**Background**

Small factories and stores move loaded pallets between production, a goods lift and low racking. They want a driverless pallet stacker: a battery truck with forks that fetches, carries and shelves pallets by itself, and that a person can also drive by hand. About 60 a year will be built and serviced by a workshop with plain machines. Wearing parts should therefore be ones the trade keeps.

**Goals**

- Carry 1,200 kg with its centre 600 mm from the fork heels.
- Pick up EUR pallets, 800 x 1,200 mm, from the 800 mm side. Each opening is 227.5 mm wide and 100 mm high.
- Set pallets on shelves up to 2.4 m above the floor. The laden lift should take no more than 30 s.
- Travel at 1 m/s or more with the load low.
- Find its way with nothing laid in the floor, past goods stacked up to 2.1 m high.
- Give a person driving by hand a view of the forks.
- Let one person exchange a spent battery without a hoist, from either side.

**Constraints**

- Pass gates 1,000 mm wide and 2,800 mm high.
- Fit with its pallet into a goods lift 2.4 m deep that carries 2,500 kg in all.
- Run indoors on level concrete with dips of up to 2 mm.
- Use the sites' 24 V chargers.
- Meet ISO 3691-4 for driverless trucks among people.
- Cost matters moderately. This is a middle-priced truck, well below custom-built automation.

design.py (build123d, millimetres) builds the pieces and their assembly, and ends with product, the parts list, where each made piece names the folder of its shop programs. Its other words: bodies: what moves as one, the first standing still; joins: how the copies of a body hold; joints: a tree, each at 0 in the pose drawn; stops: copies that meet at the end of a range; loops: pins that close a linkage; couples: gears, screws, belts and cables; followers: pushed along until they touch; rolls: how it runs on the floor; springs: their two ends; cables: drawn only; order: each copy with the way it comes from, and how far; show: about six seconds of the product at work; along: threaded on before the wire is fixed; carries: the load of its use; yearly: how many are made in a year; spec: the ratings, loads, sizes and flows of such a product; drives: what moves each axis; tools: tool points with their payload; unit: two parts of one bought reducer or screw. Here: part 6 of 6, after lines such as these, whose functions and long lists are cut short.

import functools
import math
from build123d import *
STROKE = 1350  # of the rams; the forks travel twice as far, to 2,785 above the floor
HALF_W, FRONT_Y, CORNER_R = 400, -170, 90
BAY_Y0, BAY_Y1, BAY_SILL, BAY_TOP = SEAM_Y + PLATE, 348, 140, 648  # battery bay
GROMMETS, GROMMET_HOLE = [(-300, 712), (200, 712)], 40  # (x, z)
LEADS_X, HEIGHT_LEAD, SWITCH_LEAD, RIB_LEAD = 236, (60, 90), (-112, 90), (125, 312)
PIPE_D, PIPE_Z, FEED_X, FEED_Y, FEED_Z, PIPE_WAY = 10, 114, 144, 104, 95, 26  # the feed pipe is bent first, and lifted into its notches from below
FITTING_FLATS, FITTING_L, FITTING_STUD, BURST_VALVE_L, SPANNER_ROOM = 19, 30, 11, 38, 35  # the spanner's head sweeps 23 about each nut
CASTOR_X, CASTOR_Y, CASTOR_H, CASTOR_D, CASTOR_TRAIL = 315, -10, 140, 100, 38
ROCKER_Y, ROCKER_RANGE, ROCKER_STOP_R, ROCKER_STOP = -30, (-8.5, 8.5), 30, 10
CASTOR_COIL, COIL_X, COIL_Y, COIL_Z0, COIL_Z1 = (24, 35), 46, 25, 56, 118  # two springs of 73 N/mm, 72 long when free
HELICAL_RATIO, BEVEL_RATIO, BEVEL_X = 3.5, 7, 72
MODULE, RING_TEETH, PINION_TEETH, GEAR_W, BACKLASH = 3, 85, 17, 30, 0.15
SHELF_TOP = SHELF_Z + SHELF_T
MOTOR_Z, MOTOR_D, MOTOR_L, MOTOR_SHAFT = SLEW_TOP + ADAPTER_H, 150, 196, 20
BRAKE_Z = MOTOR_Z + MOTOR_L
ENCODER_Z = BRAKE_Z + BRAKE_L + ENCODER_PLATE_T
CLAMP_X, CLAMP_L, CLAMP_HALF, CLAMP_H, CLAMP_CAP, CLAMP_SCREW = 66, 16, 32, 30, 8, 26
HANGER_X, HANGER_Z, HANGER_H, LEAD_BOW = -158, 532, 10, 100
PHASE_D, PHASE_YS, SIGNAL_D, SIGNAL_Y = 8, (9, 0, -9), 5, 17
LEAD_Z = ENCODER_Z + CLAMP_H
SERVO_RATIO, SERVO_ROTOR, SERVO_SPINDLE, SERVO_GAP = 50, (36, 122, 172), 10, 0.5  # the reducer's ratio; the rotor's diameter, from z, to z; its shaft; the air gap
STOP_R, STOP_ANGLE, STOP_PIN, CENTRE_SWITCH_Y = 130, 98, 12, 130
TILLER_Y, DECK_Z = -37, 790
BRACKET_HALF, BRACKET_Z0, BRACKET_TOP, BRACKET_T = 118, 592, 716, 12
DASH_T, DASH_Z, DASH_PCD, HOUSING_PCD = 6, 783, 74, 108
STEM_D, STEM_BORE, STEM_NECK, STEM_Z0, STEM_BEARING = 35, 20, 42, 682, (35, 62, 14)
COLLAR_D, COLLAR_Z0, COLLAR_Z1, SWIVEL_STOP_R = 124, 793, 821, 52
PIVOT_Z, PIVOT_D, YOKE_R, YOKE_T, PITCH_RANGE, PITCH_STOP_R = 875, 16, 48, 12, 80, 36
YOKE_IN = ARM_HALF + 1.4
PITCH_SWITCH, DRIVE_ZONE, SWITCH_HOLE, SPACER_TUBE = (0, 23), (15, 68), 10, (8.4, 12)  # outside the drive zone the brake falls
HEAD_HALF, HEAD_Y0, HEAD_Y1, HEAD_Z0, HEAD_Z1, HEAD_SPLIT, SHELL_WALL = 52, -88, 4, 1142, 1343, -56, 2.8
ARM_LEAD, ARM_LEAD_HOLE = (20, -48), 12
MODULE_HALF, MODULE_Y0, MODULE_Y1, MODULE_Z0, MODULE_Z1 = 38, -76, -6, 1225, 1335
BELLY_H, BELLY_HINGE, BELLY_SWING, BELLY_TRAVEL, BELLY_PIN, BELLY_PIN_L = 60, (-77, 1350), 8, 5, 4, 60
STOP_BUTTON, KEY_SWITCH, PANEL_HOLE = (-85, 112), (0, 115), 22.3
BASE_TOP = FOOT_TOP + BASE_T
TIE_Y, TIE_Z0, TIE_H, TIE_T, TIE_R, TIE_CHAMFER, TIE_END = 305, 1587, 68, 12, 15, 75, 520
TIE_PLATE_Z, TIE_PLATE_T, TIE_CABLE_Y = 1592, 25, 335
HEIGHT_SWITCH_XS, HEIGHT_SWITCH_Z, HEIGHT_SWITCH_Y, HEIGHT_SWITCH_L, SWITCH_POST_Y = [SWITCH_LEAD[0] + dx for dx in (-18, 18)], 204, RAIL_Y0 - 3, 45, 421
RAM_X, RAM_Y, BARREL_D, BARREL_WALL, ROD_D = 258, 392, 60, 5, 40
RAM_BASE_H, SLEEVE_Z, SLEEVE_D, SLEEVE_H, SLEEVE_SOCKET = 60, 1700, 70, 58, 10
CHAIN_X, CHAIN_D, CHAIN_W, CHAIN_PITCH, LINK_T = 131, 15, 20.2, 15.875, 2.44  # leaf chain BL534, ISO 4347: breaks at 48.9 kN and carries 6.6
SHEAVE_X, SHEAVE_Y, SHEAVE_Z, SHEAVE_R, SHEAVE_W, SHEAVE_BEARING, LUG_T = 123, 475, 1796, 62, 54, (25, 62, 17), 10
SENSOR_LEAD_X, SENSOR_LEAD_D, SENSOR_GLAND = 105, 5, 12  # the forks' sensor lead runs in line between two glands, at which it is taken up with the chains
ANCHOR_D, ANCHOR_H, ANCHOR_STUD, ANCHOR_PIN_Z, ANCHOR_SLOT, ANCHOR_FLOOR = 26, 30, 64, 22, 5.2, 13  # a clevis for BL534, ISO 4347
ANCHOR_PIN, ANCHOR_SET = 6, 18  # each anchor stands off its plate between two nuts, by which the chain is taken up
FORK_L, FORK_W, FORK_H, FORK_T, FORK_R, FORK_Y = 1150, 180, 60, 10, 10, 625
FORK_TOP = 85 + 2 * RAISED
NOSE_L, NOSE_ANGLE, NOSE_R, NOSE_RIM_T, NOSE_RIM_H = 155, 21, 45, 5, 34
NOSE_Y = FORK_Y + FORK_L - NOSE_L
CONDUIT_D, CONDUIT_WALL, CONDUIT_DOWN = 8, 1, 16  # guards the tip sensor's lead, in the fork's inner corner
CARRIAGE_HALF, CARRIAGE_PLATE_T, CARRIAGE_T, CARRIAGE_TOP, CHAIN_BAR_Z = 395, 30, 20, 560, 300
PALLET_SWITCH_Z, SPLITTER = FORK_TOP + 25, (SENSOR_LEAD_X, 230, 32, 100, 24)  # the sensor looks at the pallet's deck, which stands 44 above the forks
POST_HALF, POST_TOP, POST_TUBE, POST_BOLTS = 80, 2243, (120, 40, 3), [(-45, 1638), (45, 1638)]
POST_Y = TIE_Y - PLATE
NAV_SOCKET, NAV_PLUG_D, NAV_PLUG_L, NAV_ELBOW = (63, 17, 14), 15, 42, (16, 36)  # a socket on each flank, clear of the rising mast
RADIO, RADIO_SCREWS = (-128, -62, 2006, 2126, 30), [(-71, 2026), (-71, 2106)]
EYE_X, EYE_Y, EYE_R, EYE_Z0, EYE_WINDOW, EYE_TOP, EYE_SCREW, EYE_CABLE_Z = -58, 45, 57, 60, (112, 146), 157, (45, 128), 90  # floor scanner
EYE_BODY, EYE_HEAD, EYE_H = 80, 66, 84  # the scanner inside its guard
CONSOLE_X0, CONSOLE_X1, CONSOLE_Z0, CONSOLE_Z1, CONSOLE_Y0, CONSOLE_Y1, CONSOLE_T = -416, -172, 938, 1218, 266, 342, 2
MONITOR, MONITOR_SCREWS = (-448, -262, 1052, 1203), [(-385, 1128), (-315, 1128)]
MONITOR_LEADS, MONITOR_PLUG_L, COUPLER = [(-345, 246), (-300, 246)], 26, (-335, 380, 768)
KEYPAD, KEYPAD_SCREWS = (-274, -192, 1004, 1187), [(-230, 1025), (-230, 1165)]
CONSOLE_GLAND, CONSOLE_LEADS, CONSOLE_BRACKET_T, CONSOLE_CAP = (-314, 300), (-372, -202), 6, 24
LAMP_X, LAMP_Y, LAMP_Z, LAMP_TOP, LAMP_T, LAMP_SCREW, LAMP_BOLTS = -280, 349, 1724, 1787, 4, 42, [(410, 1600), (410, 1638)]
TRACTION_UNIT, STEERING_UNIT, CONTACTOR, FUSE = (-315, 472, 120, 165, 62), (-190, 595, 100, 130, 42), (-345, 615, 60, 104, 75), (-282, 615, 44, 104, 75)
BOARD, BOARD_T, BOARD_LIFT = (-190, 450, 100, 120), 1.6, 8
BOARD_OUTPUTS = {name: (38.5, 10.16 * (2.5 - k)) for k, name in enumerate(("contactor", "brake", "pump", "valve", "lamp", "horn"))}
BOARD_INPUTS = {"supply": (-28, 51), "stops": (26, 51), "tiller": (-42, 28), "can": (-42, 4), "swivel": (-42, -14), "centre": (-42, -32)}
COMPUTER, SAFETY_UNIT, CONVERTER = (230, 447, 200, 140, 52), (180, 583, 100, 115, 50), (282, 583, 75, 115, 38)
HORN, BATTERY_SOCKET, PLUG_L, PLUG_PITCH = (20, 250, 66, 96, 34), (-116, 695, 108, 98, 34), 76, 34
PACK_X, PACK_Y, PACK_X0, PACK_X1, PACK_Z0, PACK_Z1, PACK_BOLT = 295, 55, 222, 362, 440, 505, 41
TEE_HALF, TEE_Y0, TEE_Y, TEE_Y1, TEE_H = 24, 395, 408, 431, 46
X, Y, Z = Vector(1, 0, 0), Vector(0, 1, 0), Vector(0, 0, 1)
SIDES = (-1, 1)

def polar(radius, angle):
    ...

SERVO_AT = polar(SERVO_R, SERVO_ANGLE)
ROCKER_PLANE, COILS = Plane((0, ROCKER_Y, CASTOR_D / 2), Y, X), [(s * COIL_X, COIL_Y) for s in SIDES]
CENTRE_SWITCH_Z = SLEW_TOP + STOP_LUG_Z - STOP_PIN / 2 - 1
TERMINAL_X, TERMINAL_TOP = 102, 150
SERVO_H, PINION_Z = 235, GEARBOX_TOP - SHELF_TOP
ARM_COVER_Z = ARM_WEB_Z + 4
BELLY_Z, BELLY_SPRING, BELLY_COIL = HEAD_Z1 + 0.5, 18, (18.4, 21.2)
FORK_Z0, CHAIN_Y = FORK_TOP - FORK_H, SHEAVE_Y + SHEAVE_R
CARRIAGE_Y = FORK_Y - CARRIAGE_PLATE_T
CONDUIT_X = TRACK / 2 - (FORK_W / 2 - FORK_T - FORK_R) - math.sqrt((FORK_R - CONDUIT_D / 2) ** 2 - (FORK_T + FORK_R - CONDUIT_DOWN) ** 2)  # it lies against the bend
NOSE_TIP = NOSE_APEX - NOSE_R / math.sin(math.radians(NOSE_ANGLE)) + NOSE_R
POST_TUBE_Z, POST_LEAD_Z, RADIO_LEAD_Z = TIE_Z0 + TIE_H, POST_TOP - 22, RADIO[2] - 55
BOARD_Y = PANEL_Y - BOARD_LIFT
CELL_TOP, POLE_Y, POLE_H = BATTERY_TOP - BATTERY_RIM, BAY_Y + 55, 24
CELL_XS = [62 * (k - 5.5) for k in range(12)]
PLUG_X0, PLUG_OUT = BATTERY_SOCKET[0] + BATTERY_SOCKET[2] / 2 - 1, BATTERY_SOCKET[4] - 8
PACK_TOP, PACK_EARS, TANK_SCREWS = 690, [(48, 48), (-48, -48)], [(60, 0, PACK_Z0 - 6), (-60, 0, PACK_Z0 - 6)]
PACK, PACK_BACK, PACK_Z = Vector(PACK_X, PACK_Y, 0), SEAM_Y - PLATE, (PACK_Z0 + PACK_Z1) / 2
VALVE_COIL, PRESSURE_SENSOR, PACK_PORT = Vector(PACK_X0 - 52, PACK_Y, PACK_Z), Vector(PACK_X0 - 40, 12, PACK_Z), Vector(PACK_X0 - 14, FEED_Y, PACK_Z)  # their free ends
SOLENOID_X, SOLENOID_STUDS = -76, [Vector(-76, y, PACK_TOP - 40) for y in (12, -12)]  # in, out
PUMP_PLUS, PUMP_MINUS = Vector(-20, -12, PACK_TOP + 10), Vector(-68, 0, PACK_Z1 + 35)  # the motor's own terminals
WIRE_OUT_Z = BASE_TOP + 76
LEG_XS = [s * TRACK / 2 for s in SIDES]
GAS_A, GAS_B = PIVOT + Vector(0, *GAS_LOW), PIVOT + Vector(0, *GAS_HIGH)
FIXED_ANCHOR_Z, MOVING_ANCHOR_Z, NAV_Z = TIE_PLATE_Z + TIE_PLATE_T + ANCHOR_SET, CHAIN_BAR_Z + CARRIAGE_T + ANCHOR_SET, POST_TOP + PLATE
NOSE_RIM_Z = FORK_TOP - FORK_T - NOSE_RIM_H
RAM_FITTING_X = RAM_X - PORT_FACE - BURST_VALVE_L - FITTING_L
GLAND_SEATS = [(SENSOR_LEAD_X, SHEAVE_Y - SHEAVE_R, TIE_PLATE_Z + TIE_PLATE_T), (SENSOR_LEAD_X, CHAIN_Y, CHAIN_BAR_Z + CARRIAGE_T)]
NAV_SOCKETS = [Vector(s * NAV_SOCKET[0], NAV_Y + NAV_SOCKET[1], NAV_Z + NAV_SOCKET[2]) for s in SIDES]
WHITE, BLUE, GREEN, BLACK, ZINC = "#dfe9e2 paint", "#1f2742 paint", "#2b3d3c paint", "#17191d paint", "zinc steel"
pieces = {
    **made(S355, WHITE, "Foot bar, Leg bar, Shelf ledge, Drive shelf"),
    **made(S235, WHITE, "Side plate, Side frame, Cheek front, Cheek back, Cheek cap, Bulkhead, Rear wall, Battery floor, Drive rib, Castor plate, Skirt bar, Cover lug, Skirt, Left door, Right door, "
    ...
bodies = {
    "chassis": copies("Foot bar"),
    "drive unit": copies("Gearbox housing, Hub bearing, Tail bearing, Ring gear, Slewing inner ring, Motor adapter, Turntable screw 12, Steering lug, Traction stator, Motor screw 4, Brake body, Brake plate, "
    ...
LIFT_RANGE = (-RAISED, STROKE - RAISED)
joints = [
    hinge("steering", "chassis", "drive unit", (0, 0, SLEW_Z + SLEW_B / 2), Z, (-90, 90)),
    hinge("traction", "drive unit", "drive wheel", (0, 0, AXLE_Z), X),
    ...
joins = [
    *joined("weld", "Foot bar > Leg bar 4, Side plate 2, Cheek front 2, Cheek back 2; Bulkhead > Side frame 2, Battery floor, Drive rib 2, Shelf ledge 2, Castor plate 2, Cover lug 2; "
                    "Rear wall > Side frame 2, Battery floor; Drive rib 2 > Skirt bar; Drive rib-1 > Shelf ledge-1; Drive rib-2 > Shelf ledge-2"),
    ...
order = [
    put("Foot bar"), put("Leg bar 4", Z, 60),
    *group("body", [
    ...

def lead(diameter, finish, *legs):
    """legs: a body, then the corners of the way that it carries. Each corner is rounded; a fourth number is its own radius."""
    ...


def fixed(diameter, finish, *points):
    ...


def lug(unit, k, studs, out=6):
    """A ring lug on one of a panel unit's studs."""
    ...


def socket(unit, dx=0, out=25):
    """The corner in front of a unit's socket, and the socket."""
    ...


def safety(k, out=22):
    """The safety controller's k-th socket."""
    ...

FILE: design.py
def header(name, out=30, dx=0, dz=0):
    """The corner in front of one of the board's sockets, and the socket."""
    x, z = {**BOARD_INPUTS, **BOARD_OUTPUTS}[name]
    p = Vector(BOARD[0] + x + dx, BOARD_Y - BOARD_T - 6, BOARD[1] + z + dz)
    return p - Y * out, p


def contact(switch, dx, out=25):
    """The front of a switch's contact block, and the corner before it."""
    p = Vector(switch[0] + dx, switch[1] - 20, DASH_Z - 42)
    return p, p - Y * out


def to_bay(k, start=None):
    """From the computer's k-th socket, or another, through the right grommet, in which six leads lie round the first."""
    x, z, _ = Vector(*GROMMETS[1]) + Vector(*polar(10 if k else 0, 60 * k))
    corner, p = start or socket(COMPUTER, 4 + 8 * k, 34)
    return [p, corner, (p.X, corner.Y, 660), (x, -70, z), (x, 200, z)]


def across(k, x):
    """From the safety controller's k-th socket across the front, clear of the steered unit, as far as x."""
    corner, p = safety(k)
    return [p, corner, (p.X, corner.Y, 596 + 7 * k), (x, corner.Y, 596 + 7 * k)]


def over_axis(y, *start):
    """A lead of the drive unit through its clamp, round the free bow and through the fixed clamp."""
    return ("drive unit", *start, (CLAMP_X - CLAMP_L / 2, y, LEAD_Z)), ("chassis", (HANGER_X, y, LEAD_Z, LEAD_BOW), (HANGER_X, y, HANGER_Z + CLAMP_L / 2), (HANGER_X, y, UNDER_HANGER))


def over_sheave(x):
    return "inner mast", *[(x, SHEAVE_Y + s * SHEAVE_R, SHEAVE_Z + up) for s, up in ((-1, -45), (-1, SHEAVE_R), (1, SHEAVE_R), (1, -45))]


def riser(x, y, lane, inward, low=0, drop=0):
    """Up beside a ram, and across under the tie plate, in a lane of its own."""
    z = UNDER_TIE - drop
    return [(x, 290, BAY_Z - low), (x, y, BAY_Z - low), (x, y, z - 18), (math.copysign(RAM_X - 25, x), lane, z), (inward, lane, z)]


RED, DARK, GREY, ORANGE, YELLOW, PURPLE = "red rubber", "black rubber", "#b9c4c4 plastic", "orange rubber", "yellow rubber", "purple rubber"
TRUNK_Y, RISER_X, RISER_Y, BAY_Z, UNDER_TIE, UNDER_HANGER = 125, 291, 369, 713, TIE_PLATE_Z - 5, HANGER_Z - 40
PLUG_Y, PLUG_ZS, SOCKET_X0 = BAY_Y0 + PLUG_OUT / 2, [BATTERY_SOCKET[1] - s * PLUG_PITCH / 2 for s in SIDES], PLUG_X0 - BATTERY_SOCKET[2] + 2
B_PLUS, B_MINUS, SWITCHED = lug(TRACTION_UNIT, 0, 5), lug(TRACTION_UNIT, 1, 5), lug(CONTACTOR, 0, 2)
SOLENOID_IN, SOLENOID_OUT = (PACK + p + Z * 4 for p in SOLENOID_STUDS)
STEM_FOOT, CHAIN_START = STEM_Z0 - 11, ANCHOR_PIN_Z + CHAIN_PITCH + ANCHOR_PIN / 2
TIP_LEAD_Z, TIP_LEAD_Y = NOSE_RIM_Z + NOSE_RIM_H / 2, NOSE_Y + NOSE_TIP - 45.5
SPLITTER_PORT = Vector(SPLITTER[0], CARRIAGE_Y - SPLITTER[4], SPLITTER[1] - SPLITTER[3] / 2 + 28)
NAV_DATA, NAV_SUPPLY, POST_LEAD_Y = NAV_SOCKETS[0] + Vector(-NAV_ELBOW[0], NAV_ELBOW[1]), NAV_SOCKETS[1] + X * NAV_PLUG_L, TIE_Y + POST_TUBE[1] / 2
cables = [
    *[lead(CHAIN_D, "blackened steel", ("chassis", (x, SHEAVE_Y - SHEAVE_R, FIXED_ANCHOR_Z + CHAIN_START)), over_sheave(x), ("carriage", (x, CHAIN_Y, MOVING_ANCHOR_Z + CHAIN_START))) for x in (-CHAIN_X, CHAIN_X)],
    lead(1, "bright steel", ("chassis", (0, CHAIN_Y, WIRE_OUT_Z)), ("carriage", (0, CHAIN_Y, CHAIN_BAR_Z - 3))),
    fixed(PIPE_D, ZINC, PACK_PORT - X * FITTING_L, (FEED_X, FEED_Y, PACK_Z), (FEED_X, FEED_Y, FEED_Z), (FEED_X, 260, FEED_Z), (0, 260, FEED_Z), (0, TEE_Y0 - FITTING_L, FEED_Z)),
    *[fixed(PIPE_D, ZINC, *[(s * x, y, PIPE_Z) for x, y in ((TEE_HALF + FITTING_L, TEE_Y), (85, TEE_Y), (130, RAM_Y), (RAM_FITTING_X, RAM_Y))]) for s in SIDES],

    # Battery to connector, fuse, contactor and controllers
    fixed(14, RED, (CELL_XS[-1], POLE_Y, CELL_TOP + POLE_H), (CELL_XS[-1], POLE_Y, 675), (150, 215, 685), (100, PLUG_Y, PLUG_ZS[0]), (PLUG_X0 + PLUG_L, PLUG_Y, PLUG_ZS[0])),
    fixed(14, DARK, (CELL_XS[0], POLE_Y, CELL_TOP + POLE_H), (CELL_XS[0], POLE_Y, 668), (70, POLE_Y, 668), (70, PLUG_Y, PLUG_ZS[1]), (PLUG_X0 + PLUG_L, PLUG_Y, PLUG_ZS[1])),
    fixed(14, RED, (SOCKET_X0, PLUG_Y, PLUG_ZS[0]), (-189, PLUG_Y, PLUG_ZS[0]), (-292, 272, BAY_Z), (-292, 52, BAY_Z), lug(FUSE, 1, 2)),
    fixed(14, DARK, (SOCKET_X0, PLUG_Y, PLUG_ZS[1]), (-195, PLUG_Y, PLUG_ZS[1]), (-308, 300, BAY_Z), (-308, 36, BAY_Z), (-308, 36, 590), B_MINUS),
    fixed(14, RED, lug(FUSE, 0, 2), lug(CONTACTOR, 1, 2)),
    fixed(14, RED, SWITCHED - Y, SWITCHED - Y - Z * 70, B_PLUS),
    *[fixed(5, colour, p, *way, lug(STEERING_UNIT, k, 2, 65), lug(STEERING_UNIT, k, 2, 0)) for k, colour, p, way in (
        (0, RED, SWITCHED, [SWITCHED - Y * 32]), (1, DARK, B_MINUS, [B_MINUS - Y * 44, (-320, 23, 548), (-179, 28, 548)]))],

    # The pump: plus to the solenoid, the link from there to the motor, and minus
    fixed(10, RED, B_PLUS, (B_PLUS.X, 58, 470), (B_PLUS.X, 36, 382), (-170, 36, 382), (-95, TRUNK_Y, 382), (140, TRUNK_Y, 382), (140, TRUNK_Y, SOLENOID_IN.Z), (175, SOLENOID_IN.Y, SOLENOID_IN.Z), SOLENOID_IN),
    fixed(10, RED, SOLENOID_OUT - Z * 4, (SOLENOID_OUT.X, SOLENOID_OUT.Y, PACK_TOP + 14), PACK + PUMP_PLUS + Z * 4),
    fixed(10, DARK, B_MINUS, (B_MINUS.X, 58, 470), (B_MINUS.X, 36, 394), (-170, 36, 394), (-95, TRUNK_Y, 394), (128, TRUNK_Y, 394), (128, 112, PUMP_MINUS.Z), (180, PACK_Y, PUMP_MINUS.Z), PACK + PUMP_MINUS),

    # Motor phases, brake and encoder cross the steering axis between their two clamps
    *[lead(PHASE_D, ORANGE, *over_axis(y, (TERMINAL_X - 10, y, MOTOR_Z + TERMINAL_TOP), (TERMINAL_X, y, LEAD_Z)), ("chassis", (p.X, y, UNDER_HANGER), p))
      for k, y in enumerate(PHASE_YS) for p in [lug(TRACTION_UNIT, 4 - k, 5, 0)]],
    lead(SIGNAL_D, GREY, *over_axis(SIGNAL_Y, (61.7, SIGNAL_Y, BRAKE_Z + 30), (95, SIGNAL_Y, BRAKE_Z + 30), (95, SIGNAL_Y, LEAD_Z)), ("chassis", *header("brake", 102))),
    lead(SIGNAL_D, GREY, *over_axis(-SIGNAL_Y, (*polar(29, -60), ENCODER_Z + 14), (32, -55, ENCODER_Z + 14), (95, -55, ENCODER_Z + 18), (95, -SIGNAL_Y, LEAD_Z)),
         ("chassis", (-250, -SIGNAL_Y, 430), *socket(TRACTION_UNIT, 24, 40))),
    fixed(8, ORANGE, (*SERVO_AT, SHELF_TOP + SERVO_H), (*SERVO_AT, 622), (-195, -40, 622), *socket(STEERING_UNIT, 20, 60)),

    # The board's other outputs
    fixed(4, GREY, *header("contactor", 75)[::-1], (-250, 10, 570), *socket(CONTACTOR, 18, 42)),
    fixed(4, GREY, *header("pump", 25)[::-1], (-110, 100, 457), (-80, TRUNK_Y + 12, 500), (152, TRUNK_Y + 12, 500), (160, PACK_Y, 610), PACK + Vector(SOLENOID_X - 22, 0, 610)),
    fixed(4, GREY, *header("valve", 25)[::-1], (-110, 100, 442), (-80, TRUNK_Y + 8, 450), (112, TRUNK_Y + 8, 450), (125, VALVE_COIL.Y, PACK_Z), VALVE_COIL),
    fixed(4, GREY, *header("horn", 40)[::-1], (-228, 70, 375), (-228, HORN[0] + 20, 330), (-228, HORN[0] + 20, HORN[1] + HORN[3] / 2 - 15)),
    fixed(4, GREY, *header("lamp", 52)[::-1], (-246, 68, 520), (-246, 22, 600), (-262, 22, 724), (-300, 70, 724), (-300, 200, 724), *riser(-RISER_X, RISER_Y, 345, -16, -11),
          (-16, 354, 1672), (-120, 345, 1668), (LAMP_X + 55, LAMP_Y - 5, LAMP_Z), (LAMP_X + 31, LAMP_Y - 5, LAMP_Z)),

    # The board's inputs; the tiller's leads twist in the hollow stem
    lead(5, DARK, ("tiller", (*ARM_LEAD, MODULE_Z0), (*ARM_LEAD, ARM_COVER_Z - 16)), ("yoke", (16, -18, 880), (0, TILLER_Y + 4, COLLAR_Z1 + 10)),
         ("chassis", (0, TILLER_Y + 4, STEM_FOOT), (-80, TILLER_Y - 10, STEM_FOOT), (-225, TILLER_Y - 10, STEM_FOOT), (-232, -35, 475), *header("tiller", 70))),
    fixed(4, GREY, (-21, TILLER_Y + 28, BRACKET_TOP - 20), (-70, 56, BRACKET_TOP - 20), (-90, 105, 545), (-200, 72, 525), *header("swivel", 45)),
    fixed(3, GREY, (0, CENTRE_SWITCH_Y, CENTRE_SWITCH_Z - 30), (0, CENTRE_SWITCH_Y, RIB_LEAD[1] + 2), (-150, *RIB_LEAD), (-231, *RIB_LEAD), (-231, 92, 350), *header("centre", 28)),

    # Key switch, logic supply and the controllers' key inputs
    fixed(4, DARK, B_MINUS, (B_MINUS.X, 32, 518), (-250, 32, 518), *header("supply", 70, 4)),

    fixed(4, DARK, B_MINUS, (B_MINUS.X, -30, 535), (-230, -140, 588), (100, -140, 588), (125, -140, 525), (250, -138, 525), *socket(CONVERTER, -18, 30)),
    fixed(5, RED, *socket(FUSE, 0, 26)[::-1], (-250, 34, 680), (-140, 60, 724), *contact(KEY_SWITCH, -10, 28)[::-1]),
    fixed(5, GREY, *contact(KEY_SWITCH, -4, 45), (-130, 45, 724), (-214, 45, 670), *header("supply", 60, -2)),
    fixed(5, GREY, *contact(KEY_SWITCH, 10, 28), (140, 66, 738), (272, -40, 690), (272, -128, 660), *socket(CONVERTER, -10, 22)),
    fixed(3, RED, *header("supply", 40, -2)[::-1], *socket(STEERING_UNIT, -20, 22)),
    fixed(3, RED, *header("supply", 60, -2)[::-1], (-262, 52, 450), *socket(TRACTION_UNIT, 16, 22)),
    fixed(5, GREY, *socket(CONVERTER, 14, 22)[::-1], (305, -135, 480), *socket(COMPUTER, 80, 20)),
    fixed(5, GREY, *socket(CONVERTER, 2, 30)[::-1], (250, -138, 580), *safety(14, 20)),

    # The safety controller: both stop relays, both controllers, the contactor's mirror contact, pitch switches, stop button, key, floor scanner, height switches,
    # and the motor's encoder, whose lead loops on from the traction controller's plug
    *[fixed(4, YELLOW, *across(k, x), (x, -30, 520), *header("stops", 80, dx)) for k, x, dx in ((0, -180, 4), (1, -188, -4))],
    fixed(4, YELLOW, *across(2, -205), (-205, -60, 575), *socket(STEERING_UNIT, 0, 70)),
    fixed(5, YELLOW, *across(3, -262), (-290, -50, 450), *socket(TRACTION_UNIT, -10, 70)),
    fixed(3, YELLOW, *across(4, -270), (-337, -40, 600), *socket(CONTACTOR, 8, 60)),
    *[lead(3, DARK, ("yoke", (s * (YOKE_IN + 18), TILLER_Y + PITCH_SWITCH[0], PIVOT_Z + PITCH_SWITCH[1]), (s * 77, TILLER_Y + PITCH_SWITCH[0], PIVOT_Z + PITCH_SWITCH[1]), (s * 70, 22, 870), (s * 20, 22, 840),
                     (s * 4, TILLER_Y - 3, COLLAR_Z1 + 15)),
           ("chassis", (s * 4, TILLER_Y - 3, STEM_FOOT), (s * 4, -125, STEM_FOOT), *across(k, 40 + 4 * s)[::-1])) for k, s in ((5, -1), (6, 1))],
    fixed(5, YELLOW, *contact(STOP_BUTTON, 0, 38), (-40, 36, 750), (75, 30, 745), (140, -60, 715), *across(7, 150)[2::-1]),
    fixed(4, YELLOW, *contact(KEY_SWITCH, 3, 36), (95, 52, 732), (156, -60, 705), *across(8, 150)[2::-1]),
    fixed(5, DARK, (EYE_X, FRONT_Y - EYE_Y + EYE_BODY / 2, EYE_CABLE_Z), (EYE_X, -140, EYE_CABLE_Z), (0, -148, EYE_CABLE_Z + 10), (150, -140, 110), (170, -100, 220), (235, -100, 220), (222, -148, 340), *safety(12, 30)),
    *[fixed(3, YELLOW, (x, HEIGHT_SWITCH_Y - HEIGHT_SWITCH_L, HEIGHT_SWITCH_Z), (x, 372, HEIGHT_SWITCH_Z), *[(SWITCH_LEAD[0] + 2 * s, y, SWITCH_LEAD[1]) for y in (372, 320)], (SWITCH_LEAD[0] + 2 * s, 200 + 2 * s, 76),
            (LEADS_X + 2 * s, 200 + 2 * s, 76), (LEADS_X + 2 * s, 134, 92), (LEADS_X + 2 * s, 134, 420 + 2 * s), (190, 100, 420 + 2 * s), (105, -30, 420 + 2 * s), (105, -153 + 2 * s, 420 + 3 * s), *safety(k, 33 - 2 * s))
      for k, s, x in zip((10, 11), SIDES, HEIGHT_SWITCH_XS)],
    fixed(4, YELLOW, *across(9, -250), (-300, -60, 470), *socket(TRACTION_UNIT, 24, 70)),

    # CAN
    fixed(5, PURPLE, *socket(COMPUTER, -30, 24)[::-1], *safety(13, 26)),
    fixed(5, PURPLE, *socket(COMPUTER, -76, 22)[::-1], (114, -140, 410), (114, 70, 410), (80, TRUNK_Y, 410), (-90, TRUNK_Y, 410), (-130, 70, 415), *header("can", 45)),
    fixed(4, PURPLE, *header("can", 60, dz=4)[::-1], *socket(TRACTION_UNIT, 4, 25)),
    fixed(4, PURPLE, *header("can", 88, dz=-4)[::-1], *socket(STEERING_UNIT, -12, 56)),

    # The computer: navigation scanner, radio, console, height encoder and pressure sensor
    fixed(7, GREY, *to_bay(0), *riser(RISER_X, RISER_Y, 344, 8), (8, 340, 1630), (12, POST_LEAD_Y, 1700), (12, POST_LEAD_Y, POST_LEAD_Z), (130, POST_LEAD_Y, POST_LEAD_Z), (130, NAV_SUPPLY.Y, NAV_SUPPLY.Z), NAV_SUPPLY),
    fixed(5, DARK, *to_bay(6), *riser(RISER_X + 6, RISER_Y - 5, 336, -11), (-11, 336, 1630), (-11, POST_LEAD_Y + 8, 1700), (-11, POST_LEAD_Y + 8, 2100), (-11, POST_LEAD_Y, POST_LEAD_Z), (-88, POST_LEAD_Y, POST_LEAD_Z),
          NAV_DATA + Y * 32, NAV_DATA),
    fixed(4, GREY, *to_bay(1), *riser(RISER_X - 5, RISER_Y - 4, 351, -2, -7), (-2, 342, 1630), (0, POST_LEAD_Y, 1700),
          (-20, POST_LEAD_Y, RADIO_LEAD_Z), (-95, POST_LEAD_Y, RADIO_LEAD_Z), (-95, POST_Y - RADIO[4] / 2, RADIO_LEAD_Z), (-95, POST_Y - RADIO[4] / 2, RADIO[2] - 36)),
    *[fixed(4, DARK, *to_bay(2 + k), (-200, 300 + 6 * k, BAY_Z + 6), (6 * k - 352, 320 + 6 * k, BAY_Z + 6), (6 * k - 352, 365, BAY_Z + 6), (6 * k - 352, 365, 790), (6 * k - 345, 260, 915), (*at, 1012), (*at, MONITOR[2] - k * MONITOR_PLUG_L))
      for k, at in enumerate(MONITOR_LEADS)],
    fixed(4, GREY, *to_bay(5), (200, 240, BAY_Z - 8), (-200, 310, BAY_Z - 5), (COUPLER[0], 328, BAY_Z - 5), (*COUPLER[:2], BAY_Z - 5), (*COUPLER[:2], 794), (CONSOLE_LEADS[0], CONSOLE_GLAND[1], 870), (CONSOLE_LEADS[0], CONSOLE_GLAND[1], 1010),
          (CONSOLE_GLAND[0], CONSOLE_GLAND[1], 1010), (*CONSOLE_GLAND, 880), (-250, CONSOLE_GLAND[1], 872), (CONSOLE_LEADS[1], CONSOLE_GLAND[1], 900), (CONSOLE_LEADS[1], CONSOLE_GLAND[1], 1060),
          ((KEYPAD[0] + KEYPAD[1]) / 2, CONSOLE_GLAND[1], 1095), ((KEYPAD[0] + KEYPAD[1]) / 2, CONSOLE_Y0, 1095)),
    fixed(5, GREY, (36, 490, HEIGHT_LEAD[1] + 8), (HEIGHT_LEAD[0], 490, HEIGHT_LEAD[1] + 8), (HEIGHT_LEAD[0], 430, HEIGHT_LEAD[1]), (HEIGHT_LEAD[0], 320, HEIGHT_LEAD[1]), (HEIGHT_LEAD[0], 280, 82), (LEADS_X - 12, 200, 82),
          (LEADS_X - 11, 108, 82), (LEADS_X - 9, 108, 157), (222, 125, 200), (222, 125, 365), (195, 100, 395), (160, 40, 400), (112, -40, 395), (112, -150, 385), *socket(COMPUTER, -62, 30)),
    fixed(4, GREY, PRESSURE_SENSOR, PRESSURE_SENSOR - X * 25, (114, 40, 435), (114, -146, 435), *socket(COMPUTER, -48, 26)),

    # The forks' sensors, to the safety controller
    lead(SENSOR_LEAD_D, DARK, ("chassis", *to_bay(4, safety(15, 32)), (200, 220, 694), *riser(RISER_X + 4, RISER_Y + 7, 340, 215, 8, 10), (SENSOR_LEAD_X, 360, UNDER_TIE - 10), (*GLAND_SEATS[0][:2], UNDER_TIE - 10), Vector(GLAND_SEATS[0]) + Z * 25),
         over_sheave(SENSOR_LEAD_X), ("carriage", Vector(GLAND_SEATS[1]) + Z * 25, (SENSOR_LEAD_X, CHAIN_Y, SPLITTER_PORT.Z + 30), SPLITTER_PORT + Vector(0, 8, 30))),
    lead(4, DARK, ("carriage", SPLITTER_PORT + Z * 4, SPLITTER_PORT + Vector(0, -16, 4), (0, FORK_Y - 65, PALLET_SWITCH_Z + 30), (0, FORK_Y - 65, PALLET_SWITCH_Z), (0, FORK_Y - 50, PALLET_SWITCH_Z))),
    *[lead(3, DARK, ("carriage", SPLITTER_PORT + Vector(5 * s, 0, -3), SPLITTER_PORT + Vector(5 * s, -12, -3), (SPLITTER_PORT.X + 5 * s, 559, FORK_TOP + 14), (s * CONDUIT_X, 578, FORK_TOP + 8), (s * CONDUIT_X, 578, FORK_TOP - CONDUIT_DOWN),
                     (s * CONDUIT_X, NOSE_Y + 8, FORK_TOP - CONDUIT_DOWN), (x, NOSE_Y + 70, TIP_LEAD_Z), (x, TIP_LEAD_Y, TIP_LEAD_Z))) for s, x in zip(SIDES, LEG_XS)],
]


def lifting(stroke):
    return {"lift": stroke, **{f"sheave {k}": round(math.degrees(stroke / SHEAVE_R)) for k in (1, 2)}}


PAYLOAD, LOAD_CENTRE, LIFT_FORCE = 1200, 600, 35200
product = {
    "name": "Laser-guided pallet stacker",
    "yearly": 60,
    "pieces": pieces,
    "bodies": bodies,
    "joins": joins,
    "joints": joints,
    "stops": [
        {"joint": "lift", "at": LIFT_RANGE[0], "between": ["Inner rail-1", "Mast base-1"]},
        {"joint": "lift", "at": LIFT_RANGE[1], "between": ["Ram piston-1", "Ram gland-1"]},
        *[{"joint": "tiller swivel", "at": at, "between": ["Swivel stop-1", "Dash plate-1"]} for at in (-90, 90)],
        *[{"joint": "tiller pitch", "at": at, "between": ["Arm hub-1", "Pitch stop-1"]} for at in (0, PITCH_RANGE)],
        *[{"joint": f"castor rocker {k}", "at": at, "between": [f"Castor rocker-{k}", f"Castor fork-{k}"]} for k in (1, 2) for at in ROCKER_RANGE],
        {"joint": "belly button", "at": 0, "between": ["Belly button-1", "Front shell-1"]},
        {"joint": "belly button", "at": -BELLY_SWING, "between": ["Belly button-1", "Back shell-1"]},
    ],
    "loops": [{"between": ["gas rod", "yoke"], "at": list(GAS_A), "axis": [1, 0, 0]}],
    "couples": [
        {"follows": "bevel shaft", "drive": "traction", "ratio": BEVEL_RATIO, "between": ["Bevel shaft-1", "Wheel shaft-1"], "unit": True},
        {"follows": "traction rotor", "drive": "bevel shaft", "ratio": -HELICAL_RATIO, "between": ["Gearbox input-1", "Bevel shaft-1"], "unit": True},
        {"follows": "steering pinion", "drive": "steering", "ratio": -RING_TEETH / PINION_TEETH, "between": ["Steering pinion-1", "Ring gear-1"]},
        {"follows": "servo rotor", "drive": "steering pinion", "ratio": SERVO_RATIO, "between": ["Servo rotor-1", "Servo shaft-1"], "unit": True},
        {"follows": "carriage", "drive": "lift", "ratio": 1, "cable": True},
    ],
    "followers": [{"joint": "belly plunger", "between": ["Belly plunger-1", "Belly button-1"], "toward": 1}],  # the module's own spring holds its plunger up
    "springs": [
        {"copy": "Belly spring-1", "from": ["tiller", [0, HEAD_SPLIT, HEAD_Z1]], "to": ["belly button", [0, HEAD_SPLIT, HEAD_Z1 + BELLY_SPRING]]},
        *[{"copy": f"Castor spring-{2 * k - 1 + n}", "from": [f"castor rocker {k}", [s * CASTOR_X + x, CASTOR_Y + y, COIL_Z0]], "to": [f"castor {k}", [s * CASTOR_X + x, CASTOR_Y + y, COIL_Z1]]}
          for k, s in enumerate(SIDES, 1) for n, (x, y) in enumerate(COILS)],
    ],
    "drives": [
        # 4.1 N m x 24.5 x 0.94; the controller gives three times that for two minutes. 650 degrees a second are 1.3 m/s.
        {"joint": "traction", "by": ["Traction stator-1", "Traction rotor-1"], "rated": 95, "peak": 280, "speed": 650, "brake": True},
        # 0.95 N m x 50 x 5 x 0.8; 60 degrees a second are 2,500 rpm at the rotor.
        {"joint": "steering", "by": ["Steering servo-1", "Servo rotor-1"], "rated": 190, "peak": 380, "speed": 60},
        # Two rods of 40 at 140 bar, which take the pack's 2.2 kW, and at the relief valve's 145. The rated load needs 110 at rest, and 126 with the friction of rollers, seals, chains and pipes.
        # 8 l/min lift the forks at 0.106 m/s. No brake holds the load, but the check valve
        {"joint": "lift", "by": ["Ram barrel-1", "Ram rod-1"], "rated": LIFT_FORCE, "peak": 36400, "speed": 53, "brake": True},
    ],
    "tools": [{"on": "Fork-1", "at": [0, FORK_Y + LOAD_CENTRE, FORK_TOP], "payload_kg": PAYLOAD}],
    "rolls": {"along": [0, 1, 0], "driven_by": "traction",
              "wheels": [["traction", "Drive tyre-1"], *[[f"load roller {k}", f"Load roller-{k}"] for k in range(1, 5)], *[[f"castor wheel {k}", f"Castor wheel-{k}"] for k in (1, 2)]]},
    "carries": [{"on": ["Fork-1", "Fork-2"], "newtons": round(PAYLOAD * 9.81)}],
    "cables": cables,
    "order": order,
    "show": [
        {"move": lifting(LIFT_RANGE[0]), "seconds": 0.5},
        {"move": {"traction": -300}, "seconds": 1.2},
        {"move": lifting(LIFT_RANGE[1]), "seconds": 2},
        {"move": lifting(0), "seconds": 1.5},
        {"move": {"traction": 0}, "seconds": 1},
        {"move": {"tiller pitch": 55, "tiller swivel": 45, "steering": 45}, "seconds": 1},
        {"move": {"tiller pitch": 0, "tiller swivel": 0, "steering": 0}, "seconds": 0.8},
    ],
    "spec": {"grams": 950000, "volts": 24,
             "loads": [{"joint": "tiller pitch", "newtons": 500}],
             "work": [{"drive": "lift", "by": "fluid", "out": "carriage", "travel": STROKE, "newtons": round(2 * PAYLOAD * 9.81), "rated": LIFT_FORCE}],  # the chains double the load
             "flows": [{"of": "oil", "bar": 160, "bore": 6, "in": [s * (RAM_FITTING_X + 4), RAM_Y, PIPE_Z], "out": [s * RAM_X, RAM_Y, BASE_TOP + 2 * RAM_BASE_H]} for s in SIDES]},
}
